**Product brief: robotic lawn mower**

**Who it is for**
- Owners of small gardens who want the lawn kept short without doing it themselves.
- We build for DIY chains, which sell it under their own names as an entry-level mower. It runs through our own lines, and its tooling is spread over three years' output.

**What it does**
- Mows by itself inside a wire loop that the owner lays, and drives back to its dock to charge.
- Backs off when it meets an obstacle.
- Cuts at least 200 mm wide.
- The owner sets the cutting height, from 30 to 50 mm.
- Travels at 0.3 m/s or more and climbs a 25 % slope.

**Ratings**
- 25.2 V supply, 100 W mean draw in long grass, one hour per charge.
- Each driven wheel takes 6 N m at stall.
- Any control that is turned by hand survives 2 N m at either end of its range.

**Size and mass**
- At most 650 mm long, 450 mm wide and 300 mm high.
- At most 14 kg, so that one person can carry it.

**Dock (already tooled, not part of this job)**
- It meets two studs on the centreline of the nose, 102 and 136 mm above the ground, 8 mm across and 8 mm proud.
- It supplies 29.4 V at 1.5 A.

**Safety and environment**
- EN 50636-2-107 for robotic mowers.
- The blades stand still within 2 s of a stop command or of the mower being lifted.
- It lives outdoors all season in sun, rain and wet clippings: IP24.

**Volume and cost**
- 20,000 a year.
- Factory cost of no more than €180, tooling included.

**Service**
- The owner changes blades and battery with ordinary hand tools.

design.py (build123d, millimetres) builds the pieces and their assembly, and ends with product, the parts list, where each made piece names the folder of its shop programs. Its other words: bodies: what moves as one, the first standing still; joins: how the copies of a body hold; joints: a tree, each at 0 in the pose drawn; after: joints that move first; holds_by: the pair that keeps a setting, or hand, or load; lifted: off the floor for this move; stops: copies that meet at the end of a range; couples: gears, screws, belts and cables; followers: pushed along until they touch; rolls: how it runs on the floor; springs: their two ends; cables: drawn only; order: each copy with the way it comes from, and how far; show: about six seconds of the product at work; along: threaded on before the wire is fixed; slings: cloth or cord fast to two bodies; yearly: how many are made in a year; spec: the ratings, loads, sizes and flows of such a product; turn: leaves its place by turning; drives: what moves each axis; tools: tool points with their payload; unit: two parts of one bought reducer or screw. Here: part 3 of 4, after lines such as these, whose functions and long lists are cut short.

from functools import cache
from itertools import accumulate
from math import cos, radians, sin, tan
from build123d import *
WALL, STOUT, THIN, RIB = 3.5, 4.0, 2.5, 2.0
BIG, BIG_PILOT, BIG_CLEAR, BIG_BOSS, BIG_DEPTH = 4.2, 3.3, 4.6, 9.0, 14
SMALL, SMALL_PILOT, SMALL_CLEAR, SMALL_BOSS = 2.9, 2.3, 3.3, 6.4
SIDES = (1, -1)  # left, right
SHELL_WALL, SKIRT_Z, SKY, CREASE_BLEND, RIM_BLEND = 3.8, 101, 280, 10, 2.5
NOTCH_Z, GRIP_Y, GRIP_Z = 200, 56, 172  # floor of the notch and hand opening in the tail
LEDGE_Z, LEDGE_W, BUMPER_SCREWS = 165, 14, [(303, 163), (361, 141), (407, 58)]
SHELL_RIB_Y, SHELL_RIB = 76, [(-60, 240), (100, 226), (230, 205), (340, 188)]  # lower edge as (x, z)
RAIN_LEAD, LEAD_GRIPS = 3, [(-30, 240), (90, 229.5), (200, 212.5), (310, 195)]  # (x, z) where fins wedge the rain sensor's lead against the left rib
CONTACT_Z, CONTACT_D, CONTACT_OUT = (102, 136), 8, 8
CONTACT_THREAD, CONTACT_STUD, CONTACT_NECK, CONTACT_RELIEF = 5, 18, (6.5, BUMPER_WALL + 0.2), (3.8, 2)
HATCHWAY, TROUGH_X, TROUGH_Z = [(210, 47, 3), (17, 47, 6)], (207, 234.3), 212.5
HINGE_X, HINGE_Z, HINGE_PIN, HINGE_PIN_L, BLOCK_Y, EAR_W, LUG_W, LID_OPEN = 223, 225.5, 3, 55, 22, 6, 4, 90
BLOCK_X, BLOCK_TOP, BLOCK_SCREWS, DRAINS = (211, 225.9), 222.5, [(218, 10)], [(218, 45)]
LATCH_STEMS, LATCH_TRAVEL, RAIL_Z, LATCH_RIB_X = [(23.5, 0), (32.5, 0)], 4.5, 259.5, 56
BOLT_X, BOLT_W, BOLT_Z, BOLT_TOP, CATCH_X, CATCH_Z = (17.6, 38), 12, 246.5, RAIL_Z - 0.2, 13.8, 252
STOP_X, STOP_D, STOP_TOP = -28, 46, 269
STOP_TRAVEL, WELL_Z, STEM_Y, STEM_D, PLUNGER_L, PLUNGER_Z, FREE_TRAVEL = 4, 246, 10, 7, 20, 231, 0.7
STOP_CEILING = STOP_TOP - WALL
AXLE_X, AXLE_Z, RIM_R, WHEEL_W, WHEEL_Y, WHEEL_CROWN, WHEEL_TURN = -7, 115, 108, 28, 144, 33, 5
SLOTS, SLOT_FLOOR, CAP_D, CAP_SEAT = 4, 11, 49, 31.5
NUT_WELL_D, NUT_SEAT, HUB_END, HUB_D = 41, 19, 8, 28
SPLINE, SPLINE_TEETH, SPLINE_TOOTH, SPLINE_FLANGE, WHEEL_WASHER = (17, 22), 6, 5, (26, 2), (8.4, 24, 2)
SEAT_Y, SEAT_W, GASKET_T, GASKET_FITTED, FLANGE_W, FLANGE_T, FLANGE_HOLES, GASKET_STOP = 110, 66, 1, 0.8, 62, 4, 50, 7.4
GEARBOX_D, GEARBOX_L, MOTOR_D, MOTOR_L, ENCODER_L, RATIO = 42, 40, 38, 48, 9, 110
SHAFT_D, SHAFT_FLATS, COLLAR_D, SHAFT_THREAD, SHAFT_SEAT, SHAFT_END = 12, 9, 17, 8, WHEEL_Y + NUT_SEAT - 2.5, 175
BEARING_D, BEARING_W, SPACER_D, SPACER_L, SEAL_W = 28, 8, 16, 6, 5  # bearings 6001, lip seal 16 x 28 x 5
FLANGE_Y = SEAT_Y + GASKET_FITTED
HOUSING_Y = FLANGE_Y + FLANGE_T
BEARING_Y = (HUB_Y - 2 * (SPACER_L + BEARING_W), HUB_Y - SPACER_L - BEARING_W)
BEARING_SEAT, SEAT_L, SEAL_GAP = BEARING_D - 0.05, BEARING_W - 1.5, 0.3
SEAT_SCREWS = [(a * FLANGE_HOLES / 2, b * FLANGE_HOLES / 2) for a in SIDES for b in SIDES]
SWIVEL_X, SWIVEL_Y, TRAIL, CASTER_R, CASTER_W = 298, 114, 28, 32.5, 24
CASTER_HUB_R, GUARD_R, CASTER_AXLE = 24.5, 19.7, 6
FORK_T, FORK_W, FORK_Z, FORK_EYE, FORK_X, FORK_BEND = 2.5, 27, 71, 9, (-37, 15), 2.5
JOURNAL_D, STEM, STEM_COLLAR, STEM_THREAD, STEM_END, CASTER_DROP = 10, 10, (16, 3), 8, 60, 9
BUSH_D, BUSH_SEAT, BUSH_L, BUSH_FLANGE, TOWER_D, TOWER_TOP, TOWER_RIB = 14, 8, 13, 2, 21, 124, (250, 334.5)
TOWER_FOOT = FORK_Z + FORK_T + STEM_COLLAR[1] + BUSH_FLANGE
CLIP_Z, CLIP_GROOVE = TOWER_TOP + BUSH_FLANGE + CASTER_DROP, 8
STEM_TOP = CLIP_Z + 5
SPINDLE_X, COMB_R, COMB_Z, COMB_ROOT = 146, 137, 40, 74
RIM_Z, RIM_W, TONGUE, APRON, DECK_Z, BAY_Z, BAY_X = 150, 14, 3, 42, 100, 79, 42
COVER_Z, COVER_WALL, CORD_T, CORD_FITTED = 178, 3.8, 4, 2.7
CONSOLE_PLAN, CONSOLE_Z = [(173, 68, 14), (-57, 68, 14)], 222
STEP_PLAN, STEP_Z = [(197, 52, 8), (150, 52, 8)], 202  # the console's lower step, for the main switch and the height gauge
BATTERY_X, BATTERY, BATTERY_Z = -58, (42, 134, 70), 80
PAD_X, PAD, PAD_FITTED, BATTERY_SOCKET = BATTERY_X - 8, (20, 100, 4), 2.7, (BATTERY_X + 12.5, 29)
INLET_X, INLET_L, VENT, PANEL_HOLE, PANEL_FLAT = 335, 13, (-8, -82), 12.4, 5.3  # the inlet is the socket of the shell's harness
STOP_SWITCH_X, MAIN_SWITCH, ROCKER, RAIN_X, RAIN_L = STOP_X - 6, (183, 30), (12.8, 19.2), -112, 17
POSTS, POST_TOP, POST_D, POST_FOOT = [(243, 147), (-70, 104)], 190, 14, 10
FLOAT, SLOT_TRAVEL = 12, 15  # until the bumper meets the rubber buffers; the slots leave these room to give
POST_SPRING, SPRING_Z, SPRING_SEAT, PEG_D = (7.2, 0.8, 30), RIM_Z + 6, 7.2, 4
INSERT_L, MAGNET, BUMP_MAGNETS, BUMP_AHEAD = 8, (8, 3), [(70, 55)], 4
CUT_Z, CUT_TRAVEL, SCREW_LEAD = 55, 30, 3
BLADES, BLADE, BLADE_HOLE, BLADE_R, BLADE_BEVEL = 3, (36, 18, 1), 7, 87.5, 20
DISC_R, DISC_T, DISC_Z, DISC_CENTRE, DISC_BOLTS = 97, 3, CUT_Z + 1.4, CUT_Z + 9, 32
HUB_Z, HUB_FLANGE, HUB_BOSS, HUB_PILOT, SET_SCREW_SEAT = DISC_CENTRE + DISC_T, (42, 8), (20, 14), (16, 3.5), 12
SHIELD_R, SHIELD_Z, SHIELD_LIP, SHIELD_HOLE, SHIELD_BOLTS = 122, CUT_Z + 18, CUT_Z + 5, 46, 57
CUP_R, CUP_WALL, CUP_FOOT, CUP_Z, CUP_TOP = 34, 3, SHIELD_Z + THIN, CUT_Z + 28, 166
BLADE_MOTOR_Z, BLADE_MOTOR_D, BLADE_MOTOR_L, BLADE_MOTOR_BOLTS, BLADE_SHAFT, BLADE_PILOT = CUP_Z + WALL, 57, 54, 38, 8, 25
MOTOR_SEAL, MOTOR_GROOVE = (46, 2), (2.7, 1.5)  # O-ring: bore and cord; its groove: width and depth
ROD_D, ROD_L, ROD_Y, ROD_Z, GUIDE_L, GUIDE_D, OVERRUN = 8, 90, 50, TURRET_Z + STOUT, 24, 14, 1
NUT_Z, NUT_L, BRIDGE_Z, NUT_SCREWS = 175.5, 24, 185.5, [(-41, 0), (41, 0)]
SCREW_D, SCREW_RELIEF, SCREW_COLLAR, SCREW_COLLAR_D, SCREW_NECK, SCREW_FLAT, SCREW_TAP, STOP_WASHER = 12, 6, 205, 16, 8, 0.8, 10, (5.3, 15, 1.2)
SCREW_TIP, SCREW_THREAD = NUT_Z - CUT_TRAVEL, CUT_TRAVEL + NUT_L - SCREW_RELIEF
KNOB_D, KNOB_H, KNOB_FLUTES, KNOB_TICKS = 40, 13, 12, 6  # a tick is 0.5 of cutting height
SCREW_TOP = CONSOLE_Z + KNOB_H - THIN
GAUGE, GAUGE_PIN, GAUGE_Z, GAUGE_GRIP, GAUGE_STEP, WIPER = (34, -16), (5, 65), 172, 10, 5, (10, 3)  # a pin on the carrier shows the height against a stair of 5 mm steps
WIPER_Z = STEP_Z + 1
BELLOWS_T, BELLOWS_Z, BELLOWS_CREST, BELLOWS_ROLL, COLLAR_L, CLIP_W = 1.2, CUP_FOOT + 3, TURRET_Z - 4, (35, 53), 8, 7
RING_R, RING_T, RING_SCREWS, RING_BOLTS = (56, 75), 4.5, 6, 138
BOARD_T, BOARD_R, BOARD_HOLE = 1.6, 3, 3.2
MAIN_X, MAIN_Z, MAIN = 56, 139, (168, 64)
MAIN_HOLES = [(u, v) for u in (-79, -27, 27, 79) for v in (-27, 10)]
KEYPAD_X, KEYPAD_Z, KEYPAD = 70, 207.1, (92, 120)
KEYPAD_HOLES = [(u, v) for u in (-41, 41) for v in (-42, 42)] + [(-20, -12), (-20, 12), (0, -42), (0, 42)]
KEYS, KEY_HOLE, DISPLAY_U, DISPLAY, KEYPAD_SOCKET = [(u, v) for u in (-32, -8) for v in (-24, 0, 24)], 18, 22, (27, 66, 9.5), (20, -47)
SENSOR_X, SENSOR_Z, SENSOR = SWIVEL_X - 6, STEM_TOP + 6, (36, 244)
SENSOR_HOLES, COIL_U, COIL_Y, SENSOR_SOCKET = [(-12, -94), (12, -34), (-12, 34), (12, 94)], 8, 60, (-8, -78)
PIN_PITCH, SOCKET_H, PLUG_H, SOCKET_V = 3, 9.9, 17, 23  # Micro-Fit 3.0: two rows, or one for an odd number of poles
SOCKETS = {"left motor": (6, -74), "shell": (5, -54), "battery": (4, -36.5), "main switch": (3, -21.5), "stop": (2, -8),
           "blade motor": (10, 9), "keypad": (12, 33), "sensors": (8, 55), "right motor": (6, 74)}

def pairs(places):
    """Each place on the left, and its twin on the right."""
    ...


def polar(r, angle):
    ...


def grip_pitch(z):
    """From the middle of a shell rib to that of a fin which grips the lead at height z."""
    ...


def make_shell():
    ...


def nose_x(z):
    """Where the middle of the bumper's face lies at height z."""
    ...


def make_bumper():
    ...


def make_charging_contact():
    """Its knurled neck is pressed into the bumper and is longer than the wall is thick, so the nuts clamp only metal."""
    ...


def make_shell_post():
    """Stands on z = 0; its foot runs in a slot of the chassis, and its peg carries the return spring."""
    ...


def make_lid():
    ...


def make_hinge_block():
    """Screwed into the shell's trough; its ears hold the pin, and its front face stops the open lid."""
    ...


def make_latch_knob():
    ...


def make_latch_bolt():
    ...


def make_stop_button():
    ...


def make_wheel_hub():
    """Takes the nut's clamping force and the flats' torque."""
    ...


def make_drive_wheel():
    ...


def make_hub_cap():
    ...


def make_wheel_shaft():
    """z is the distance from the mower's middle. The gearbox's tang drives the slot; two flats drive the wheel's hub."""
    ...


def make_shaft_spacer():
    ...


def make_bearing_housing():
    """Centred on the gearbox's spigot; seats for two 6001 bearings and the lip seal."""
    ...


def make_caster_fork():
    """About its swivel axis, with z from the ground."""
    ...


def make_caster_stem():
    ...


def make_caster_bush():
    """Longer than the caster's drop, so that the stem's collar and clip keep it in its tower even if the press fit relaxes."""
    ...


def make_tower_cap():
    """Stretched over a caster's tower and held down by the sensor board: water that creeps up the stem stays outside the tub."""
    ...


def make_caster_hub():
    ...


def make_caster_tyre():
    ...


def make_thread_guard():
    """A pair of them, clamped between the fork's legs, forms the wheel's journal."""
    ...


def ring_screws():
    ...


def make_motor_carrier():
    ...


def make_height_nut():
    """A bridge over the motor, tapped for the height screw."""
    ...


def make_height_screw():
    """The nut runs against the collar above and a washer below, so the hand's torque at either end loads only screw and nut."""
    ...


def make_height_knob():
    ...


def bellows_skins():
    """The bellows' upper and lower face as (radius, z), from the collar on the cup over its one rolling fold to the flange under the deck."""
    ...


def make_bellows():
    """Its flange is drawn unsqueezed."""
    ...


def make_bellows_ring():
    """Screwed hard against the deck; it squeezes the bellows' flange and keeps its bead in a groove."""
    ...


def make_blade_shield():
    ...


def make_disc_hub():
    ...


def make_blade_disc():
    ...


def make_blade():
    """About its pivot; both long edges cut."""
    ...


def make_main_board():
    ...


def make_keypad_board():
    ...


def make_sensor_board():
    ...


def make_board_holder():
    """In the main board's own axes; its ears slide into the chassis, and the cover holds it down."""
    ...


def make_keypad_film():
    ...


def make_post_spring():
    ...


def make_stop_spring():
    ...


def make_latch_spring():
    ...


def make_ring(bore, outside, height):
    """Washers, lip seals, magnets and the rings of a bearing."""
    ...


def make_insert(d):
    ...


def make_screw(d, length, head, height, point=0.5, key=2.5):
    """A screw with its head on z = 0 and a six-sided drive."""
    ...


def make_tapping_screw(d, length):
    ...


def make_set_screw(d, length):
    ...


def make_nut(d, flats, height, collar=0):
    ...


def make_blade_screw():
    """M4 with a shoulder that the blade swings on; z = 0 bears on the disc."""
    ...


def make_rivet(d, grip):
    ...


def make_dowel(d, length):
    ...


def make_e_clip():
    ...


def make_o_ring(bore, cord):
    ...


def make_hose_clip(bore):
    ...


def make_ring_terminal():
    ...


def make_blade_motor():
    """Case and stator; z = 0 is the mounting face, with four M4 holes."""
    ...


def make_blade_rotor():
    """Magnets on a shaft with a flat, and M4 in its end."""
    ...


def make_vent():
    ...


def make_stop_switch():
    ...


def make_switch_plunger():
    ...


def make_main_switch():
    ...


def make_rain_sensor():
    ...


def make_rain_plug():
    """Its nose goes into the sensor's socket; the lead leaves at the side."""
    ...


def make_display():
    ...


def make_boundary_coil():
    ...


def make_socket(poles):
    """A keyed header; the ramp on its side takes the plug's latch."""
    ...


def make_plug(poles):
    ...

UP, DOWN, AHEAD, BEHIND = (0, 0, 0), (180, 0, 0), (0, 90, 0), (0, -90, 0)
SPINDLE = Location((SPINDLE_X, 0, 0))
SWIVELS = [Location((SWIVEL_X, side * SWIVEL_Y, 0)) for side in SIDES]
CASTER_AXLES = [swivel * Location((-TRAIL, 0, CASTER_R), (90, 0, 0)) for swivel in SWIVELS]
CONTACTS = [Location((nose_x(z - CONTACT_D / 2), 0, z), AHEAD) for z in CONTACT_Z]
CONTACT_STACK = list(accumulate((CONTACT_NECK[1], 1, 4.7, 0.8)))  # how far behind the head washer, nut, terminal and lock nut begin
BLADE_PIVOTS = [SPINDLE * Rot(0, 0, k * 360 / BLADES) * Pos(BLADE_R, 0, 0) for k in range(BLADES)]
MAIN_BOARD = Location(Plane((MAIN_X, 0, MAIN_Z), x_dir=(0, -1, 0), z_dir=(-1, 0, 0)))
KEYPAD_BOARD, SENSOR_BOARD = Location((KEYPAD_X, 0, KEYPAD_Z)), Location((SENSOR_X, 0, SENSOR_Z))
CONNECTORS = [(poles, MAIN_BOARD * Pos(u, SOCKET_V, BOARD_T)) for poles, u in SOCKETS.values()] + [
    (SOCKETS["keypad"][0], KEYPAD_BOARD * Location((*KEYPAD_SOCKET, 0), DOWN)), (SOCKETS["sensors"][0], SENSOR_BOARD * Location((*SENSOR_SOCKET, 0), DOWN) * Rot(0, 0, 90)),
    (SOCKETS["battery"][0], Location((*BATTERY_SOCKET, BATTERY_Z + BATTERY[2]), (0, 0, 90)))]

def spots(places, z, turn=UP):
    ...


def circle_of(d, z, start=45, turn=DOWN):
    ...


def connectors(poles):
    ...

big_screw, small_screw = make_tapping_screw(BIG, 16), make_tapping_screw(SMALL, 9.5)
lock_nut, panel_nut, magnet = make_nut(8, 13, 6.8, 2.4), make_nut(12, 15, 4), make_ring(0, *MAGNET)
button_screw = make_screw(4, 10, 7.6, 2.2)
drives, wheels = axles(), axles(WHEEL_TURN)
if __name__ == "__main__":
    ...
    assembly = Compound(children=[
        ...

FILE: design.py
        *[drive * Pos(0, 0, HOUSING_Y) * make_bearing_housing() for drive in drives],  # Bearing housing
        *[drive * place * make_tapping_screw(BIG, 19) for drive in drives for place in spots(SEAT_SCREWS, HOUSING_Y + FLANGE_T)],  # Housing screw
        *[drive * Pos(0, 0, y) * make_ring(17.7, BEARING_D, BEARING_W) for drive in drives for y in BEARING_Y],  # Bearing outer ring
        *[drive * Pos(0, 0, y) * make_ring(SHAFT_D, 17.1, BEARING_W) for drive in drives for y in BEARING_Y],  # Bearing inner ring
        *[drive * Pos(0, 0, y + BEARING_W) * make_shaft_spacer() for drive in drives for y in BEARING_Y],  # Shaft spacer
        *[drive * Pos(0, 0, BEARING_Y[1] + BEARING_W + SEAL_GAP) * make_ring(SPACER_D, BEARING_D, SEAL_W) for drive in drives],  # Lip seal
        *[wheel * make_wheel_shaft() for wheel in wheels],  # Wheel shaft
        *[wheel * Pos(0, 0, WHEEL_Y) * make_wheel_hub() for wheel in wheels],  # Wheel hub
        *[wheel * Pos(0, 0, WHEEL_Y) * make_drive_wheel() for wheel in wheels],  # Drive wheel
        *[wheel * Pos(0, 0, WHEEL_Y + NUT_SEAT) * make_ring(*WHEEL_WASHER) for wheel in wheels],  # Wheel washer
        *[wheel * Pos(0, 0, WHEEL_Y + NUT_SEAT + WHEEL_WASHER[2]) * lock_nut for wheel in wheels],  # Wheel nut
        *[wheel * Location((0, 0, WHEEL_Y), (0, 0, 180 / SLOTS)) * make_hub_cap() for wheel in wheels],  # Hub cap

        *[swivel * Location((0, 0, z), turn) * make_caster_bush() for swivel in SWIVELS for z, turn in ((TOWER_FOOT, UP), (TOWER_TOP, DOWN))],  # Caster bush
        *[swivel * make_caster_fork() for swivel in SWIVELS],  # Caster fork
        *[swivel * make_caster_stem() for swivel in SWIVELS],  # Caster stem
        *[swivel * Location((0, 0, FORK_Z), DOWN) * lock_nut for swivel in SWIVELS],  # Stem nut
        *[swivel * Pos(0, 0, CLIP_Z) * make_e_clip() for swivel in SWIVELS],  # Stem clip
        *[swivel * Pos(0, 0, STEM_TOP) * magnet for swivel in SWIVELS],  # Lift magnet
        *[swivel * make_tower_cap() for swivel in SWIVELS],  # Tower cap
        *[axle * make_caster_hub() for axle in CASTER_AXLES],  # Caster hub
        *[axle * make_caster_tyre() for axle in CASTER_AXLES],  # Caster tyre
        *[axle * Rot(*turn) * make_thread_guard() for axle in CASTER_AXLES for turn in (UP, DOWN)],  # Thread guard
        *[axle * Pos(0, 0, FORK_W / 2 + FORK_T) * make_rivet(CASTER_AXLE, FORK_W + 2 * FORK_T) for axle in CASTER_AXLES],  # Caster rivet

        *[SPINDLE * place * make_dowel(ROD_D, ROD_L) for place in spots(pairs([(0, ROD_Y)]), ROD_Z)],  # Guide rod
        SPINDLE * make_motor_carrier(),  # Motor carrier-1
        SPINDLE * Pos(0, 0, BLADE_MOTOR_Z - MOTOR_GROOVE[1] / 2) * make_o_ring(*MOTOR_SEAL),  # Motor seal-1
        SPINDLE * Pos(0, 0, BLADE_MOTOR_Z) * make_blade_motor(),  # Blade motor-1
        SPINDLE * Pos(0, 0, BLADE_MOTOR_Z) * make_blade_rotor(),  # Blade rotor-1
        *[place * make_screw(4, 10, 8, 3.1) for place in circle_of(BLADE_MOTOR_BOLTS, CUP_Z)],  # Motor screw
        SPINDLE * Pos(*GAUGE, GAUGE_Z) * make_dowel(*GAUGE_PIN),  # Gauge pin-1
        SPINDLE * Pos(*GAUGE, WIPER_Z) * make_ring(GAUGE_PIN[0], *WIPER),  # Gauge wiper-1
        SPINDLE * make_height_nut(),  # Height nut-1
        *[SPINDLE * place * big_screw for place in spots(NUT_SCREWS, BRIDGE_Z)],  # Nut screw
        SPINDLE * make_height_screw(),  # Height screw-1
        SPINDLE * Location((0, 0, SCREW_TIP), DOWN) * make_ring(*STOP_WASHER),  # Stop washer-1
        SPINDLE * Location((0, 0, SCREW_TIP - STOP_WASHER[2]), DOWN) * make_screw(5, 10, 9.5, 2.75, key=3),  # Stop screw-1
        SPINDLE * Pos(0, 0, CONSOLE_Z - 1.4) * make_o_ring(SCREW_NECK, 2),  # Knob seal-1
        SPINDLE * make_height_knob(),  # Height knob-1
        SPINDLE * Pos(0, 0, CONSOLE_Z + KNOB_H) * button_screw,  # Knob screw-1
        SPINDLE * make_bellows(),  # Bellows-1
        SPINDLE * make_bellows_ring(),  # Bellows ring-1
        *[SPINDLE * place * big_screw for place in spots(ring_screws(), DECK_Z - RING_T, DOWN)],  # Ring screw
        SPINDLE * Pos(0, 0, BELLOWS_Z + (COLLAR_L - CLIP_W) / 2) * make_hose_clip(2 * bellows_skins()[1][0][0]),  # Lower clamp-1
        SPINDLE * make_blade_shield(),  # Blade shield-1
        *[place * small_screw for place in circle_of(SHIELD_BOLTS, SHIELD_Z, 0)],  # Shield screw
        SPINDLE * Pos(0, 0, HUB_Z) * make_disc_hub(),  # Disc hub-1
        SPINDLE * Location((BLADE_SHAFT / 2 - 0.5 + 8, 0, HUB_Z + HUB_FLANGE[1] / 2), AHEAD) * make_set_screw(4, 8),  # Hub set screw-1
        SPINDLE * Location((0, 0, HUB_Z - HUB_PILOT[1]), DOWN) * make_screw(4, 12, 7.6, 2.2),  # Hub screw-1
        SPINDLE * make_blade_disc(),  # Blade disc-1
        *[place * button_screw for place in circle_of(DISC_BOLTS, DISC_CENTRE)],  # Disc screw
        *[pivot * Location((0, 0, DISC_Z), DOWN) * make_insert(4) for pivot in BLADE_PIVOTS],  # Blade insert
        *[pivot * Pos(0, 0, CUT_Z) * make_blade() for pivot in BLADE_PIVOTS],  # Blade
        *[pivot * Location((0, 0, DISC_Z), DOWN) * make_blade_screw() for pivot in BLADE_PIVOTS],  # Blade screw

        MAIN_BOARD * make_board_holder(),  # Board holder-1
        MAIN_BOARD * make_main_board(),  # Main board-1
        *[MAIN_BOARD * place * small_screw for place in spots(MAIN_HOLES, BOARD_T)],  # Main board screw
        KEYPAD_BOARD * make_keypad_board(),  # Keypad board-1
        KEYPAD_BOARD * Pos(DISPLAY_U, 0, BOARD_T) * make_display(),  # Display-1
        *[KEYPAD_BOARD * place * small_screw for place in spots(KEYPAD_HOLES, 0, DOWN)],  # Keypad screw
        Location((KEYPAD_X, 0, CONSOLE_Z)) * make_keypad_film(),  # Keypad film-1
        SENSOR_BOARD * make_sensor_board(),  # Sensor board-1
        *[SENSOR_BOARD * place * make_boundary_coil() for place in spots(pairs([(COIL_U, COIL_Y)]), 0, DOWN)],  # Boundary coil
        *[SENSOR_BOARD * place * small_screw for place in spots(SENSOR_HOLES, BOARD_T)],  # Sensor board screw
        *[place * make_socket(2) for place in connectors(2)],  # Socket 2P
        *[place * make_socket(3) for place in connectors(3)],  # Socket 3P
        *[place * make_socket(4) for place in connectors(4)],  # Socket 4P
        *[place * make_socket(5) for place in connectors(5)],  # Socket 5P
        *[place * make_socket(6) for place in connectors(6)],  # Socket 6P
        *[place * make_socket(8) for place in connectors(8)],  # Socket 8P
        *[place * make_socket(10) for place in connectors(10)],  # Socket 10P
        *[place * make_socket(12) for place in connectors(12)],  # Socket 12P
        *[place * make_plug(2) for place in connectors(2)],  # Plug 2P
        *[place * make_plug(3) for place in connectors(3)],  # Plug 3P
        *[place * make_plug(4) for place in connectors(4)],  # Plug 4P
        *[place * make_plug(5) for place in connectors(5)],  # Plug 5P
        *[place * make_plug(6) for place in connectors(6)],  # Plug 6P
        *[place * make_plug(8) for place in connectors(8)],  # Plug 8P
        *[place * make_plug(10) for place in connectors(10)],  # Plug 10P
        *[place * make_plug(12) for place in connectors(12)],  # Plug 12P
        Location((*MAIN_SWITCH, STEP_Z)) * make_main_switch(),  # Main switch-1
        Location((STOP_SWITCH_X, 0, CONSOLE_Z)) * make_stop_switch(),  # Stop switch-1
        Location((STOP_SWITCH_X, 0, CONSOLE_Z)) * make_switch_plunger(),  # Switch plunger-1
        Location((STOP_SWITCH_X, 0, CONSOLE_Z - COVER_WALL), DOWN) * panel_nut,  # Switch nut-1
        Location((*VENT, COVER_Z)) * make_vent(),  # Vent-1
        Location((*VENT, COVER_Z - COVER_WALL), DOWN) * panel_nut,  # Gland nut-1

        Location((0, 0, 0)) * make_shell(),  # Shell-1
        Location((0, 0, 0)) * make_bumper(),  # Bumper-1
        *[place * big_screw for place in spots(pairs(BUMPER_SCREWS), LEDGE_Z, DOWN)],  # Bumper screw
        *[contact * make_charging_contact() for contact in CONTACTS],  # Charging contact
        *[contact * Location((0, 0, -CONTACT_STACK[0]), DOWN) * make_ring(5.3, 10, 1) for contact in CONTACTS],  # Contact washer
        *[contact * Location((0, 0, -CONTACT_STACK[1]), DOWN) * make_nut(CONTACT_THREAD, 8, 4.7) for contact in CONTACTS],  # Stud nut
        *[contact * Location((0, 0, -CONTACT_STACK[2]), (180, 0, -90)) * make_ring_terminal() for contact in CONTACTS],  # Ring terminal
        *[contact * Location((0, 0, -CONTACT_STACK[3]), DOWN) * make_nut(CONTACT_THREAD, 8, 4.7, 1.5) for contact in CONTACTS],  # Contact nut
        Location((RAIN_X, 0, NOTCH_Z)) * make_rain_sensor(),  # Rain sensor-1
        Location((RAIN_X, 0, NOTCH_Z - SHELL_WALL), DOWN) * panel_nut,  # Rain sensor nut-1
        Location((RAIN_X, 0, NOTCH_Z - RAIN_L)) * make_rain_plug(),  # Rain plug-1
        *[place * magnet for place in spots(pairs(BUMP_MAGNETS), CONSOLE_Z + 2)],  # Bump magnet
        *[place * make_insert(5) for place in spots(pairs(POSTS), POST_TOP, DOWN)],  # Post insert
        *[place * make_shell_post() for place in spots(pairs(POSTS), RIM_Z)],  # Shell post
        *[place * make_ring(5.3, 15, 1.2) for place in spots(pairs(POSTS), RIM_Z - WALL - 0.3, DOWN)],  # Post washer
        *[place * make_screw(5, 55, 8.5, 5, key=4) for place in spots(pairs(POSTS), RIM_Z - WALL - 1.5, DOWN)],  # Post bolt
        *[Pos(-SPRING_SEAT, 0, 0) * place * make_post_spring() for place in spots(pairs(POSTS), SPRING_Z, BEHIND)],  # Post spring
        Location((STOP_X, 0, 0)) * make_stop_button(),  # Stop button-1
        Location((STOP_X, 0, WELL_Z)) * make_stop_spring(),  # Stop spring-1
        *[place * make_ring(3.2, 9, 0.8) for place in spots(pairs([(STOP_X, STEM_Y)]), WELL_Z - SHELL_WALL, DOWN)],  # Button washer
        *[place * small_screw for place in spots(pairs([(STOP_X, STEM_Y)]), WELL_Z - SHELL_WALL - 0.8, DOWN)],  # Button screw
        Location((0, 0, 0)) * make_lid(),  # Lid-1
        Location((0, 0, 0)) * make_hinge_block(),  # Hinge block-1
        Location((HINGE_X, HINGE_PIN_L / 2, HINGE_Z), (90, 0, 0)) * make_dowel(HINGE_PIN, HINGE_PIN_L),  # Hinge pin-1

        *[place * make_tapping_screw(SMALL, 13) for place in spots(pairs(BLOCK_SCREWS), TROUGH_Z - SHELL_WALL, DOWN)],  # Hinge screw
        Location((0, 0, 0)) * make_latch_knob(),  # Latch knob-1
        Location((0, 0, 0)) * make_latch_bolt(),  # Latch bolt-1
        *[place * small_screw for place in spots(LATCH_STEMS, BOLT_TOP - THIN, DOWN)],  # Latch screw
        Location((BOLT_X[1], 0, CATCH_Z), AHEAD) * make_latch_spring(),  # Latch spring-1
    ])


# ---------------------------------------------------------------- the product

def copies(name, *numbers):
    return [f"{name}-{k}" for k in numbers or (1,)]


def first(name, count):
    return copies(name, *range(1, count + 1))


def made(folder, material, finish):
    return {"folder": folder, "material": material, "finish": finish}


def unit(name, material, finish, grams, **more):
    return {"bought": name, "material": material, "finish": finish, "grams": grams, **more}


def stainless(size):
    """A catalogue fastener that lies in the wet."""
    return {"bought": size, "material": "stainless steel 304", "finish": "stainless steel"}


def thread(male, d, pitch, start, end):
    return {"male": male, "d": d, "pitch": pitch, "from": list(start), "to": list(end)}


def put(names, way=None, travel=0, **more):
    step = {"put": [names] if isinstance(names, str) else names, **more}
    return {**step, "from": way, "travel": travel} if way else step


def socket_copy(kind, k):
    """The name of the socket or the plug of the k-th connector."""
    poles = CONNECTORS[k][0]
    return f"{kind} {poles}P-{[p for p, _ in CONNECTORS[:k + 1]].count(poles)}"


def lead(d, finish, *points):
    return {"d": d, "finish": finish, "through": [[body, list(at), list(way)] for body, at, way in points]}


def plug_end(name, aside=0):
    return "frame", (MAIN_X - BOARD_T - PLUG_H, aside - SOCKETS[name][1], MAIN_Z + SOCKET_V), X


def over_board(name, aside=0, loop=0):
    """From the cutting unit's side, over the main board and round into its plug; loop carries the bend further back."""
    y = aside - SOCKETS[name][1]
    return ("frame", (37 - loop, y, 202), BACK), ("frame", (16 - loop, y, 182), BELOW), plug_end(name, aside)


def harness_end(aside):
    return "frame", (INLET_X + 16, aside, DECK_Z + STOUT - INLET_L - 8), BACK


X, BACK, ABOVE, BELOW = [1, 0, 0], [-1, 0, 0], [0, 0, 1], [0, 0, -1]
HANDS = [(1, "left", 1), (2, "right", -1)]  # copy number, name, side
BLUE, BLACK, PALE, GREEN = "#7db4d8 plastic", "#1f1f1f plastic", "#e2e2e0 plastic", "#1f6b3a plastic"
GEARMOTOR = "planetary gearbox motor 24 V 25 W, 110:1, with Hall encoder"
BLADE_MOTOR = "brushless motor 24 V 70 W 3000 rpm, Hall sensors, winding thermistor, two 608 bearings"
BEARING = "sealed ball bearing 6001-2RS, 12 x 28 x 8"
STOP_SWITCH = "sealed push switch, normally closed, 30 V 2 A, IP67"
PANEL_NUT = unit("lock nut M12x1.5", "PA6", BLACK, 0.6, threads=[thread(False, 12, 1.5, (0, 0, 0), (0, 0, 4))])
POLES = sorted({poles for poles, _ in CONNECTORS})
BOARD_OF = ["Main board-1"] * len(SOCKETS) + ["Keypad board-1", "Sensor board-1", "Battery-1"]
KEYPAD_PLUG, SENSOR_PLUG, BATTERY_PLUG = range(len(SOCKETS), len(CONNECTORS))
SHELL_FITTINGS = [*first("Bumper screw", 6), *first("Charging contact", 2), *first("Contact washer", 2), *first("Stud nut", 2), *first("Ring terminal", 2), *first("Contact nut", 2),
                  "Rain sensor-1", "Rain sensor nut-1", "Rain plug-1", *first("Bump magnet", 2), *first("Post insert", 4), *first("Shell post", 4), *first("Post washer", 4),
                  *first("Post bolt", 4), "Hinge block-1", "Hinge pin-1", *first("Hinge screw", 2), "Stop spring-1"]


def caster_steps(n, hand, side):
    return [
        {"group": f"{hand} caster", "steps": [
            put(f"Caster fork-{n}"), put(f"Caster stem-{n}", ABOVE, 20), put(f"Stem nut-{n}", BELOW, 50),
            {"group": f"{hand} roller", "steps": [
                put(f"Caster hub-{n}"), put(f"Caster tyre-{n}", in_place="poured"),  # injection-moulded over the hub
                put(f"Thread guard-{2 * n - 1}", [0, -1, 0], 20), put(f"Thread guard-{2 * n}", [0, 1, 0], 20)]},
            put(f"@{hand} roller", BELOW, 60), put(f"Caster rivet-{n}", [0, -1, 0], 45), put(f"Lift magnet-{n}", ABOVE, 10)]},
        put(f"Caster bush-{2 * n - 1}", BELOW, 30), put(f"Caster bush-{2 * n}", ABOVE, 50), put(f"@{hand} caster", BELOW, 90),
        put(f"Stem clip-{n}", path=[[-18, 0, 0], [0, 0, 40]]), put(f"Tower cap-{n}", ABOVE, 40)]


def drive_steps(n, hand, side):
    out, back, a, b = [0, side, 0], [0, -side, 0], 2 * n - 1, 2 * n
    return [
        put(f"Motor gasket-{n}", out, 20),
        put([f"{name}-{n}" for name in ("Wheel gearbox", "Gearbox output", "Wheel motor", "Wheel rotor", "Wheel encoder")], out, 110),
        {"group": f"{hand} axle", "steps": [
            put(f"Bearing housing-{n}"), put([f"Bearing outer ring-{a}", f"Bearing inner ring-{a}"], back, 30), put(f"Wheel shaft-{n}", back, 70),
            put(f"Shaft spacer-{a}", out, 55), put([f"Bearing outer ring-{b}", f"Bearing inner ring-{b}"], out, 50), put(f"Lip seal-{n}", out, 40),
            put(f"Shaft spacer-{b}", out, 40)]},
        put(f"@{hand} axle", out, 20), put(copies("Housing screw", *range(4 * n - 3, 4 * n + 1)), out, 30)]


def wheel_steps(n, hand, side):
    return [put(f"{name}-{n}", [0, side, 0], travel) for name, travel in (("Wheel hub", 30), ("Drive wheel", 45), ("Wheel washer", 25), ("Wheel nut", 25), ("Hub cap", 30))]


# Electrics
# Battery rail: 25.2 V (29.4 V full) from the 7S2P pack, 10 A fuse, then the main switch. It feeds the bridges: 4 A in long grass, 8 A at the peak.
# Stop line: the battery rail through the stop switch. It feeds the three relays' coils and the 12 V of the blade's gate driver, so STOP cuts all motors and the blade twice.
# Let go, the relays part the motors from their bridges and short them, the blade motor through two resistors: it stands in under 2 s with no supply at all.
# A latch keeps the relays off after STOP until the controller arms it anew; before each start the controller tests by the shunts that they have opened.
# 5 V, 1 A from a step-down converter, fed by the battery rail or the dock: the blade motor's Hall sensors and the regulator.
# 3.3 V, 0.2 A from that regulator: controller, accelerometer, wheel encoders, display, buzzer, clock, bump and lift sensors, coil amplifier.
# Wheel motors: one DRV8870 bridge each, limited to 1.5 A; 6-core lead with the encoder's two channels. Their current and the accelerometer tell a hit on tail or flank.
# Blade motor: six MOSFETs on a gate driver, cut off pulse by pulse at 5 A; 10-core lead with its three Hall sensors and the thermistor by which the controller eases off.
# Before the mower reverses or turns on the spot, the controller halts it, brakes the blades and waits until those Hall sensors show a standstill.
# Charging: 29.4 V, 1.5 A from the nose contacts through a fuse, a MOSFET and a blocking diode. The controller turns it on only while the pack's thermistor reads 0 to 45 C.
# Keypad board (keys, display, buzzer, clock, two bump sensors): 10-core lead. Sensor board (two boundary coils, two lift sensors): 6-core lead.
# Shell harness (charging contacts, rain sensor): it ends in one sealed plug under the deck, so the shell comes off with the tub shut.
CABLES = [
    *(lead(4, "black rubber", ("frame", (AXLE_X, side * 18, AXLE_Z + MOTOR_D / 2), ABOVE), ("frame", (AXLE_X, side * 42, 150), (0, side, 0.1)),
           ("frame", (18, side * 73, 162), X), plug_end(f"{hand} motor")) for _, hand, side in HANDS),
    # the loop lets the pack drop out of its bay before it is unplugged
    lead(5, "red rubber", ("frame", (*BATTERY_SOCKET, BATTERY_Z + BATTERY[2] + PLUG_H), ABOVE), ("frame", (-36, 48, 206), (0.5, 0.7, 0.4)), ("frame", (0, 54, 202), (0.7, -0.4, -0.6)),
         ("frame", (12, 42, 174), (0.4, -0.3, -0.8)), plug_end("battery")),
    # the three leads of the cover have loops, so that it can be held 120 above the tub while they are plugged in
    *(lead(1.6, "yellow rubber", ("frame", (STOP_SWITCH_X, aside, CONSOLE_Z - 22), BELOW), ("frame", (-31, aside, 160), BELOW), ("frame", (-19, aside, 142), X),
           ("frame", (-8, 3 + aside, 175), ABOVE), ("frame", (2, 6 + aside, 210), X), ("frame", (13, 8 + aside, 184), BELOW), plug_end("stop", aside)) for aside in (-1.5, 1.5)),
    *(lead(2.4, "red rubber", ("frame", (MAIN_SWITCH[0], MAIN_SWITCH[1] + 3.5 * side, STEP_Z - 17), BELOW), ("frame", (MAIN_SWITCH[0] - 10, MAIN_SWITCH[1] + 2 * side, 176), BACK),
           ("frame", (SPINDLE_X - 20, 25 + 1.5 * side, 197), BACK), *over_board("main switch", 1.5 * side, loop=40)) for side in SIDES),
    lead(4, "grey rubber", ("frame", (KEYPAD_X + KEYPAD_SOCKET[0], KEYPAD_SOCKET[1], KEYPAD_Z - PLUG_H), BELOW), ("frame", (76, -42, 178), (-1, 0.2, 0.1)), *over_board("keypad", loop=45)),
    lead(5, "black rubber", ("carrier", (SPINDLE_X - 4, -21, BLADE_MOTOR_Z + BLADE_MOTOR_L), ABOVE), ("carrier", (SPINDLE_X - 4, -22, 174), ABOVE),
         ("frame", (72, -13, 196), BACK), *over_board("blade motor")),
    lead(4, "grey rubber", ("frame", (SENSOR_X + SENSOR_SOCKET[0], SENSOR_SOCKET[1], SENSOR_Z - PLUG_H), BELOW), ("frame", (268, -78, 116), BACK),
         ("frame", (190, -88, 126), BACK), ("frame", (110, -72, 150), (-1, 0.4, 0.5)), ("frame", (72, -56, 184), (-1, 0, 0.7)), *over_board("sensors")),
    lead(4, "blue rubber", ("frame", (INLET_X, 0, DECK_Z + STOUT + 12), ABOVE), ("frame", (INLET_X - 20, 4, 134), (-1, 0.2, 0)), ("frame", (255, 22, 128), (-1, 0.7, 0)),
         ("frame", (190, 88, 128), BACK), ("frame", (110, 72, 150), (-1, -0.4, 0.5)), ("frame", (72, 56, 184), (-1, 0, 0.7)), *over_board("shell")),
    # the shell's harness: the rain sensor's lead and the two charging leads
    lead(RAIN_LEAD, "blue rubber", ("shell", (RAIN_X, 5.5, NOTCH_Z - RAIN_L - 5), (0, 1, 0)), ("shell", (-96, 66, 190), (0.5, 0.7, 0.5)), ("shell", (-72, 81, 232), (0.8, 0, 0.6)),
         *(("shell", (x, SHELL_RIB_Y + grip_pitch(z) / 2, z), (1, 0, -0.12)) for x, z in LEAD_GRIPS), ("shell", (346, 80, 186), (1, 0, -0.3)), ("shell", (380, 68, 168), (0.7, -0.3, -0.7)),
         ("shell", (400, 50, 122), (0, -0.4, -1)), ("frame", (380, 10, 86), (-1, -0.5, -0.2)), harness_end(0)),
    *(lead(2.2, finish, ("shell", (nose_x(z) - CONTACT_STACK[2] - 3, 16, z), (0, 1, 0)), ("shell", (409, 23, z - 5), (-1, 0, -0.6)), ("frame", (380, 4 + aside, 87), (-1, -0.3, -0.3)),
           harness_end(aside)) for z, aside, finish in zip(CONTACT_Z, (-2, 2), ("black rubber", "red rubber"))),
]

product = {
    "name": "Robotic lawn mower",
    "yearly": 20000,
    "pieces": {
        "Shell": made("shell", "ASA", BLUE),
        "Bumper": made("bumper", "PP", "#363636 plastic"),
        "Lid": made("lid", "PC", "#242424 plastic"),
        "Hinge block": made("hinge_block", "PA6", BLACK),
        "Latch knob": made("latch_knob", "ASA", BLACK),
        "Latch bolt": made("latch_bolt", "acetal (POM)", BLACK),
        "Stop button": made("stop_button", "ASA", "#a82424 plastic"),
        "Shell post": made("shell_post", "acetal (POM)", BLACK),
        "Charging contact": {**made("charging_contact", "brass C360", "nickel"), "threads": [thread(True, CONTACT_THREAD, 0.8, (0, 0, -CONTACT_STUD), (0, 0, -CONTACT_NECK[1] - CONTACT_RELIEF[1]))]},
        "Post spring": made("post_spring", "stainless steel 304", "stainless steel"),
        "Stop spring": made("stop_spring", "stainless steel 304", "stainless steel"),
        "Latch spring": made("latch_spring", "stainless steel 304", "stainless steel"),
        "Drive wheel": made("drive_wheel", "PP-GF30", BLACK),
        "Wheel hub": made("wheel_hub", "sintered stainless steel", "stainless steel"),
        "Hub cap": made("hub_cap", "ASA", BLUE),
        "Wheel shaft": {**made("wheel_shaft", "stainless steel 303", "stainless steel"),
                        "threads": [thread(True, SHAFT_THREAD, 1.25, (0, 0, SHAFT_END), (0, 0, SHAFT_SEAT + 2))]},
        "Shaft spacer": made("shaft_spacer", "stainless steel 303", "stainless steel"),
        "Bearing housing": made("bearing_housing", "PA6-GF30", BLACK),
        "Motor gasket": made("motor_gasket", "rubber EPDM", "black rubber"),
        "Caster fork": made("caster_fork", "steel DC01", "zinc steel"),
        "Caster stem": {**made("caster_stem", "stainless steel 304", "stainless steel"), "threads": [thread(True, STEM_THREAD, 1.25, (0, 0, STEM_END), (0, 0, FORK_Z))]},
        "Caster bush": made("caster_bush", "acetal (POM)", BLACK),
        "Tower cap": made("tower_cap", "TPE", "black rubber"),
        "Caster hub": made("caster_hub", "PP", PALE),
        "Caster tyre": made("caster_tyre", "TPE", "black rubber"),
        "Thread guard": made("thread_guard", "acetal (POM)", PALE),
        "Chassis": made("chassis", "PP-GF30", BLACK),
        "Inner cover": made("inner_cover", "ABS", "#2c2c2c plastic"),
        "Battery hatch": made("battery_hatch", "ABS", BLACK),
        "Hatch seal": made("hatch_seal", "foam", "black foam"),
        "Left comb": made("left_comb", "PP-GF30", BLACK),
        "Right comb": made("right_comb", "PP-GF30", BLACK),
        "Motor carrier": made("motor_carrier", "PA6-GF30", BLACK),
        "Height nut": {**made("height_nut", "acetal (POM)", PALE), "threads": [thread(False, SCREW_D, SCREW_LEAD, (0, 0, NUT_Z + NUT_L), (0, 0, NUT_Z))]},
        "Height screw": {**made("height_screw", "stainless steel 303", "stainless steel"),
                         "threads": [thread(True, SCREW_D, SCREW_LEAD, (0, 0, SCREW_TIP), (0, 0, SCREW_TIP + SCREW_THREAD)),
                                     thread(False, 4, 0.7, (0, 0, SCREW_TOP), (0, 0, SCREW_TOP - SCREW_TAP)), thread(False, 5, 0.8, (0, 0, SCREW_TIP), (0, 0, SCREW_TIP + SCREW_TAP))]},
        "Height knob": made("height_knob", "PA6-GF30", "#d8b020 plastic"),
        "Bellows": made("bellows", "rubber EPDM", "black rubber"),
        "Bellows ring": made("bellows_ring", "PP-GF30", BLACK),
        "Blade shield": made("blade_shield", "PP", BLACK),
        "Disc hub": {**made("disc_hub", "aluminium 6061-T6", "aluminium"),
                     "threads": [thread(False, 4, 0.7, (SET_SCREW_SEAT, 0, HUB_FLANGE[1] / 2), (BLADE_SHAFT / 2, 0, HUB_FLANGE[1] / 2)),
                                 *(thread(False, 4, 0.7, (*polar(DISC_BOLTS / 2, a), 0), (*polar(DISC_BOLTS / 2, a), HUB_FLANGE[1])) for a in range(45, 360, 90))]},
        "Blade disc": made("blade_disc", "PA6-GF30", BLACK),
        "Blade": made("blade", "stainless steel 420", "stainless steel"),
        "Board holder": made("board_holder", "ABS V0", BLACK),
        "Main board": made("main_board", "FR4", GREEN),
        "Keypad board": made("keypad_board", "FR4", GREEN),
        "Sensor board": made("sensor_board", "FR4", GREEN),
        "Keypad film": made("keypad_film", "PET", "clear"),

        "Wheel gearbox": unit(GEARMOTOR, "steel", "zinc steel", 290),
        "Gearbox output": unit(GEARMOTOR, "steel", "steel", 230),
        "Wheel motor": unit(GEARMOTOR, "steel", "zinc steel", 240),
        "Wheel rotor": unit(GEARMOTOR, "steel", "copper", 120),
        "Wheel encoder": unit(GEARMOTOR, "PA6", BLACK, 20),
        "Blade motor": unit(BLADE_MOTOR, "steel", "zinc steel", 490,
                            threads=[thread(False, 4, 0.7, (*polar(BLADE_MOTOR_BOLTS / 2, a), 0), (*polar(BLADE_MOTOR_BOLTS / 2, a), 8)) for a in range(45, 360, 90)]),
        "Blade rotor": unit(BLADE_MOTOR, "steel", "steel", 160, threads=[thread(False, 4, 0.7, (0, 0, HUB_Z - BLADE_MOTOR_Z), (0, 0, HUB_Z - BLADE_MOTOR_Z + 11))]),
        "Battery": unit("lithium-ion battery pack 25.2 V 6 Ah, 7S2P 18650, with protection board and thermistor", "ABS", "#2a56a0 plastic", 1000),
        "Battery pad": unit("self-adhesive EPDM foam pad 20 x 100 x 4", "foam", "black foam", 1),
        "Stop switch": unit(STOP_SWITCH, "PA6", BLACK, 8, threads=[thread(True, 12, 1.5, (0, 0, 0), (0, 0, -14))]),
        "Switch plunger": unit(STOP_SWITCH, "acetal (POM)", "#a82424 plastic", 1),
        "Main switch": unit("sealed rocker switch 30 V 16 A, snap-in", "PA6", BLACK, 6),
        "Rain sensor": unit("rain sensor with two stainless probes, M12", "PA6", BLACK, 9, threads=[thread(True, 12, 1.5, (0, 0, 0), (0, 0, -10))]),
        "Rain plug": unit("sealed snap-in plug M8, angled, 2 tinned contacts, IP67", "PA6", BLACK, 4),
        "Harness socket": unit("sealed panel socket M8, 4 tinned contacts, 3 A, IP67, with O-ring and lead, for an M12 hole", "PA6", BLACK, 8,
                               threads=[thread(True, 12, 1.5, (0, 0, 0), (0, 0, -INLET_L)), thread(False, 8, 1, (0, 0, -INLET_L), (0, 0, 8 - INLET_L))]),
        "Harness plug": unit("sealed screw-locking plug M8, angled, 4 tinned contacts, 3 A, IP67", "PA6", BLACK, 6, threads=[thread(True, 8, 1, (0, 0, 0), (0, 0, 7))]),
        "Vent": unit("pressure-equalising vent plug M12 with ePTFE membrane", "PA6", BLACK, 2, threads=[thread(True, 12, 1.5, (0, 0, 0), (0, 0, -10))]),
        "Display": unit("LCD module 16 x 2, I2C, 3.3 V", "glass", "#8fa070 plastic", 20),
        "Boundary coil": unit("pick-up coil 100 mH on a ferrite core", "copper", "copper", 12),
        **{f"Socket {p}P": unit(f"Micro-Fit 3.0 connector, board socket, {p} tinned contacts, 8.5 A", "PA6", BLACK, 0.3 * p) for p in POLES},
        **{f"Plug {p}P": unit(f"Micro-Fit 3.0 connector, cable plug, {p} tinned contacts, 8.5 A", "PA6", PALE, 0.3 * p) for p in POLES},
        "Ring terminal": unit("crimp ring terminal M5", "copper", "tin", 1),
        "Harness nut": PANEL_NUT, "Gland nut": PANEL_NUT, "Switch nut": PANEL_NUT, "Rain sensor nut": PANEL_NUT,
        "Cover seal": unit("EPDM foam sealing strip 4 x 4, joined to a ring", "foam", "black foam", 10),
        "Knob seal": {"bought": "ORING 8x2"}, "Motor seal": {"bought": "ORING 46x2"},
        "Lip seal": unit("radial shaft seal 16 x 28 x 5", "rubber NBR", "black rubber", 5),
        "Lower clamp": unit("one-ear hose clip 68 x 7", "stainless steel 304", "stainless steel", 9),
        "Gauge wiper": unit("rod wiper seal 5 x 10 x 3", "rubber NBR", "black rubber", 0.3),
        "Buffer": unit("rubber buffer sleeve 8 x 16 x 10", "rubber EPDM", "black rubber", 2),
        "Bearing outer ring": unit(BEARING, "steel", "steel", 14), "Bearing inner ring": unit(BEARING, "steel", "steel", 8),
        "Lift magnet": {"bought": "MAGNET 8x3"},  # north pole up: it lies behind its Hall switch, which is on top of the sensor board
        "Bump magnet": {"bought": "MAGNET 8x3"},  # south pole down, toward the face of its sensor
        **{name: stainless("TAPPING 4.2x16") for name in ("Cover screw", "Comb screw", "Ring screw", "Hatch screw", "Nut screw", "Bumper screw")},
        **{name: stainless("TAPPING 2.9x9.5") for name in ("Shield screw", "Main board screw", "Keypad screw", "Sensor board screw", "Button screw", "Latch screw")},
        "Housing screw": stainless("TAPPING 4.2x19"), "Hinge screw": stainless("TAPPING 2.9x13"),
        # These machine screws come with a thread-locking patch, which their catalogue names don't say
        "Motor screw": stainless("ISO7045 M4x10"), "Knob screw": stainless("ISO7380 M4x10"), "Disc screw": stainless("ISO7380 M4x10"), "Hub screw": stainless("ISO7380 M4x12"),
        "Hub set screw": stainless("ISO4026 M4x8"), "Stop screw": stainless("ISO7380 M5x10"), "Post bolt": stainless("ISO4762 M5x55"),
        "Blade screw": unit("hardened mower blade shoulder screw M4 with thread-locking patch", "steel", "zinc steel", 2, threads=[thread(True, 4, 0.7, (0, 0, 0), (0, 0, -7))]),
        "Post insert": {"bought": "INSERT M5x8"}, "Blade insert": {"bought": "INSERT M4x8"},
        "Wheel nut": {"bought": "ISO7040 M8"}, "Stem nut": {"bought": "ISO7040 M8"}, "Contact nut": stainless("ISO7040 M5"),
        "Stud nut": stainless("ISO4032 M5"), "Contact washer": stainless("ISO7089 M5"),
        "Wheel washer": unit("washer ISO 7093 M8", "stainless steel 304", "stainless steel", 6),
        **{name: unit("washer ISO 7093 M5", "stainless steel 304", "stainless steel", 1.5) for name in ("Post washer", "Stop washer")},
        "Button washer": unit("washer ISO 7093 M3", "stainless steel 304", "stainless steel", 0.4),
        "Stem clip": stainless("DIN6799 8"), "Caster rivet": stainless("RIVET 6x32"), "Hinge pin": stainless("ISO2338 3x55"), "Guide rod": stainless("ISO2338 8x90"),
        "Gauge pin": stainless("ISO2338 5x65"),
    },
    "bodies": {
        "frame": ["Chassis-1"],
        **{f"{hand} wheel": [*(f"{name}-{n}" for name in ("Drive wheel", "Wheel hub", "Hub cap", "Wheel shaft", "Wheel washer", "Wheel nut", "Gearbox output")),
                             *copies("Bearing inner ring", 2 * n - 1, 2 * n), *copies("Shaft spacer", 2 * n - 1, 2 * n)] for n, hand, _ in HANDS},
        **{f"{hand} rotor": [f"Wheel rotor-{n}"] for n, hand, _ in HANDS},
        **{f"{hand} caster": [*(f"{name}-{n}" for name in ("Caster fork", "Caster stem", "Stem nut", "Stem clip", "Lift magnet", "Caster rivet")),
                              *copies("Thread guard", 2 * n - 1, 2 * n)] for n, hand, _ in HANDS},
        **{f"{hand} roller": [f"Caster hub-{n}", f"Caster tyre-{n}"] for n, hand, _ in HANDS},
        "carrier": ["Motor carrier-1", "Motor seal-1", "Blade motor-1", *first("Motor screw", 4), "Height nut-1", *first("Nut screw", 2), "Gauge pin-1", "Blade shield-1",
                    *first("Shield screw", 4), "Lower clamp-1"],
        "knob": ["Height screw-1", "Height knob-1", "Knob screw-1", "Stop washer-1", "Stop screw-1"],
        "disc": ["Blade rotor-1", "Disc hub-1", "Hub set screw-1", "Hub screw-1", "Blade disc-1", *first("Disc screw", 4), *first("Blade insert", BLADES), *first("Blade screw", BLADES)],
        **{f"blade {k}": [f"Blade-{k}"] for k in range(1, BLADES + 1)},
        "shell": ["Shell-1", "Bumper-1", *SHELL_FITTINGS],
        "lid": ["Lid-1", "Latch spring-1"],
        "latch": ["Latch knob-1", "Latch bolt-1", *first("Latch screw", 2)],
        "button": ["Stop button-1", *first("Button washer", 2), *first("Button screw", 2)],
        "plunger": ["Switch plunger-1"],
    },
    "joins": [
        *([f"Caster bush-{k}", "Chassis-1", "press"] for k in range(1, 5)),
        *([f"Tower cap-{n}", "Chassis-1", "press"] for n in (1, 2)),
        *([f"Guide rod-{n}", "Chassis-1", "press"] for n in (1, 2)),  # the cover's sockets hold their tops and shut them in
        *([f"Bearing outer ring-{k}", f"Bearing housing-{(k + 1) // 2}", "press"] for k in range(1, 5)),
        *([f"Lip seal-{n}", f"Bearing housing-{n}", "press"] for n in (1, 2)),
        *([f"Hub cap-{n}", f"Drive wheel-{n}", "snap"] for n in (1, 2)),
        *([f"Caster tyre-{n}", f"Caster hub-{n}", "overmould"] for n in (1, 2)),
        *([f"Lift magnet-{n}", f"Caster stem-{n}", "glue"] for n in (1, 2)),
        *([f"Bump magnet-{n}", "Shell-1", "glue"] for n in (1, 2)),
        *([f"Stem clip-{n}", f"Caster stem-{n}", "snap"] for n in (1, 2)),
        # the knurled inserts are melted in, not pressed cold
        *([f"Post insert-{k}", "Shell-1", "press"] for k in range(1, 5)),
        *([f"Blade insert-{k}", "Blade disc-1", "press"] for k in range(1, BLADES + 1)),
        *([f"Boundary coil-{n}", "Sensor board-1", "solder"] for n in (1, 2)),
        *([socket_copy("Socket", k), board_copy, "solder"] for k, board_copy in enumerate(BOARD_OF)),  # the pack's socket stands on its protection board, which isn't drawn
        *([socket_copy("Plug", k), socket_copy("Socket", k), "snap"] for k in range(len(CONNECTORS))),
        ["Rain plug-1", "Rain sensor-1", "press"],  # it snaps in and seals on a ring inside the socket
        ["Battery pad-1", "Battery-1", "glue"],
        ["Display-1", "Keypad board-1", "solder"], ["Keypad film-1", "Inner cover-1", "glue"], ["Main switch-1", "Inner cover-1", "snap"],
        ["Hinge pin-1", "Hinge block-1", "press"], ["Lower clamp-1", "Bellows-1", "clamp"],
        ["Gauge pin-1", "Motor carrier-1", "press"], ["Gauge wiper-1", "Inner cover-1", "press"],
        *([f"Charging contact-{n}", "Bumper-1", "press"] for n in (1, 2)),
        *([f"Buffer-{n}", "Chassis-1", "press"] for n in (1, 2)),
    ],
    "joints": [
        *({"name": f"{hand} wheel", "type": "hinge", "on": "frame", "moves": f"{hand} wheel", "at": [AXLE_X, side * BEARING_Y[1], AXLE_Z], "axis": [0, 1, 0]} for _, hand, side in HANDS),
        *({"name": f"{hand} rotor", "type": "hinge", "on": "frame", "moves": f"{hand} rotor", "at": [AXLE_X, side * (FLANGE_Y - GEARBOX_L), AXLE_Z], "axis": [0, 1, 0]}
          for _, hand, side in HANDS),
        *({"name": f"{hand} caster", "type": "turn-slide", "on": "frame", "moves": f"{hand} caster", "at": [SWIVEL_X, side * SWIVEL_Y, DECK_Z], "axis": ABOVE,
           "range": {"slide": [-CASTER_DROP, 0], "turn": [-180, 180]}, "lifted": True, "holds_by": "load"} for _, hand, side in HANDS),
        *({"name": f"{hand} roller", "type": "hinge", "on": f"{hand} caster", "moves": f"{hand} roller", "at": [SWIVEL_X - TRAIL, side * SWIVEL_Y, CASTER_R], "axis": [0, 1, 0]}
          for _, hand, side in HANDS),
        {"name": "height knob", "type": "hinge", "on": "frame", "moves": "knob", "at": [SPINDLE_X, 0, SCREW_COLLAR], "axis": ABOVE, "range": [0, 360 * CUT_TRAVEL / SCREW_LEAD]},
        {"name": "cutting height", "type": "slide", "on": "frame", "moves": "carrier", "at": [SPINDLE_X, 0, CUP_TOP], "axis": ABOVE, "range": [-CUT_TRAVEL, 0]},
        {"name": "spindle", "type": "hinge", "on": "carrier", "moves": "disc", "at": [SPINDLE_X, 0, BLADE_MOTOR_Z], "axis": ABOVE},
        *({"name": f"blade {k}", "type": "hinge", "on": "disc", "moves": f"blade {k}", "at": list((pivot * Pos(0, 0, CUT_Z)).position), "axis": ABOVE, "holds_by": "load"}
          for k, pivot in enumerate(BLADE_PIVOTS, 1)),
        # the shell's posts also have a little play sideways and in yaw
        {"name": "bumper", "type": "slide", "on": "frame", "moves": "shell", "at": [POSTS[0][0], 0, RIM_Z], "axis": X, "range": [-FLOAT, 0]},
        {"name": "lid", "type": "hinge", "on": "shell", "moves": "lid", "at": [HINGE_X, 0, HINGE_Z], "axis": [0, 1, 0], "range": [0, LID_OPEN], "after": {"latch": LATCH_TRAVEL},
         "holds_by": "hand"},
        {"name": "latch", "type": "slide", "on": "lid", "moves": "latch", "at": [*LATCH_STEMS[0], RAIL_Z], "axis": X, "range": [0, LATCH_TRAVEL]},
        {"name": "stop button", "type": "slide", "on": "shell", "moves": "button", "at": [STOP_X, 0, WELL_Z], "axis": ABOVE, "range": [-STOP_TRAVEL, 0]},
        {"name": "stop switch", "type": "slide", "on": "frame", "moves": "plunger", "at": [STOP_SWITCH_X, 0, CONSOLE_Z], "axis": ABOVE, "range": [-STOP_TRAVEL, 0]},
    ],
    "stops": [
        {"joint": "cutting height", "at": 0, "between": ["Height nut-1", "Height screw-1"]},
        {"joint": "cutting height", "at": -CUT_TRAVEL, "between": ["Height nut-1", "Stop washer-1"]},
        {"joint": "bumper", "at": 0, "between": ["Shell post-1", "Chassis-1"]}, {"joint": "bumper", "at": -FLOAT, "between": ["Bumper-1", "Buffer-1"]},
        {"joint": "lid", "at": 0, "between": ["Lid-1", "Shell-1"]}, {"joint": "lid", "at": LID_OPEN, "between": ["Lid-1", "Hinge block-1"]},
        *({"joint": "latch", "at": end, "between": ["Latch knob-1", "Lid-1"]} for end in (0, LATCH_TRAVEL)),
        {"joint": "stop button", "at": 0, "between": ["Button washer-1", "Shell-1"]},
        {"joint": "stop button", "at": -STOP_TRAVEL, "between": ["Stop button-1", "Shell-1"]},
        *({"joint": f"{hand} caster.slide", "at": 0, "between": [f"Caster stem-{n}", f"Caster bush-{2 * n - 1}"]} for n, hand, _ in HANDS),
        *({"joint": f"{hand} caster.slide", "at": -CASTER_DROP, "between": [f"Stem clip-{n}", f"Caster bush-{2 * n}"]} for n, hand, _ in HANDS),
    ],
    "couples": [
        *({"follows": f"{hand} rotor", "drive": f"{hand} wheel", "ratio": RATIO, "between": [f"Wheel rotor-{n}", f"Gearbox output-{n}"], "unit": True} for n, hand, _ in HANDS),
        {"follows": "cutting height", "drive": "height knob", "ratio": -SCREW_LEAD / 360, "between": ["Height nut-1", "Height screw-1"]},
    ],
    "followers": [{"joint": "stop switch", "between": ["Switch plunger-1", "Stop button-1"], "toward": 1}],
    "rolls": {"along": X, "wheels": [*([f"{hand} wheel", f"Drive wheel-{n}"] for n, hand, _ in HANDS), *([f"{hand} roller", f"Caster tyre-{n}"] for n, hand, _ in HANDS)]},
    "drives": [
        *({"joint": f"{hand} wheel", "by": [f"Wheel motor-{n}", f"Wheel rotor-{n}"], "rated": 3, "peak": 6, "speed": 190} for n, hand, _ in HANDS),
        {"joint": "spindle", "by": ["Blade motor-1", "Blade rotor-1"], "rated": 0.2, "peak": 0.33, "speed": 18000},
    ],
    "tools": [{"on": "Blade disc-1", "at": [SPINDLE_X, 0, CUT_Z], "payload_kg": 0}],
    "slings": [["Bellows-1", "frame", "carrier"]],  # a rubber bellows whose fold rolls; it never comes taut
    "springs": [
        *({"copy": f"Post spring-{k}", "from": ["frame", [x - SPRING_SEAT - POST_SPRING[2], y, SPRING_Z]], "to": ["shell", [x - SPRING_SEAT, y, SPRING_Z]]}
          for k, (x, y) in enumerate(pairs(POSTS), 1)),
        {"copy": "Stop spring-1", "from": ["shell", [STOP_X, 0, WELL_Z]], "to": ["button", [STOP_X, 0, STOP_CEILING]]},
        {"copy": "Latch spring-1", "from": ["lid", [LATCH_RIB_X, 0, CATCH_Z]], "to": ["latch", [BOLT_X[1], 0, CATCH_Z]]},
    ],
    "cables": CABLES,
    "order": [
        put("Chassis-1"), put(first("Buffer", 2), ABOVE, 15), put("Harness socket-1", ABOVE, 60), put("Harness nut-1", BELOW, 20),
        *(step for hand in HANDS for step in caster_steps(*hand)),
        *(step for hand in HANDS for step in drive_steps(*hand)),
        put(first("Guide rod", 2), ABOVE, 40),
        {"group": "cutting unit", "steps": [
            put("Motor carrier-1"), put("Motor seal-1", ABOVE, 115), put(["Blade motor-1", "Blade rotor-1"], ABOVE, 130), put(first("Motor screw", 4), BELOW, 30),
            {"group": "lead screw", "steps": [put("Height nut-1"), put("Height screw-1", ABOVE, 60), put("Stop washer-1", BELOW, 10), put("Stop screw-1", BELOW, 15)]},
            put("@lead screw", ABOVE, 55), put(first("Nut screw", 2), ABOVE, 25), put("Gauge pin-1", ABOVE, 20)]},
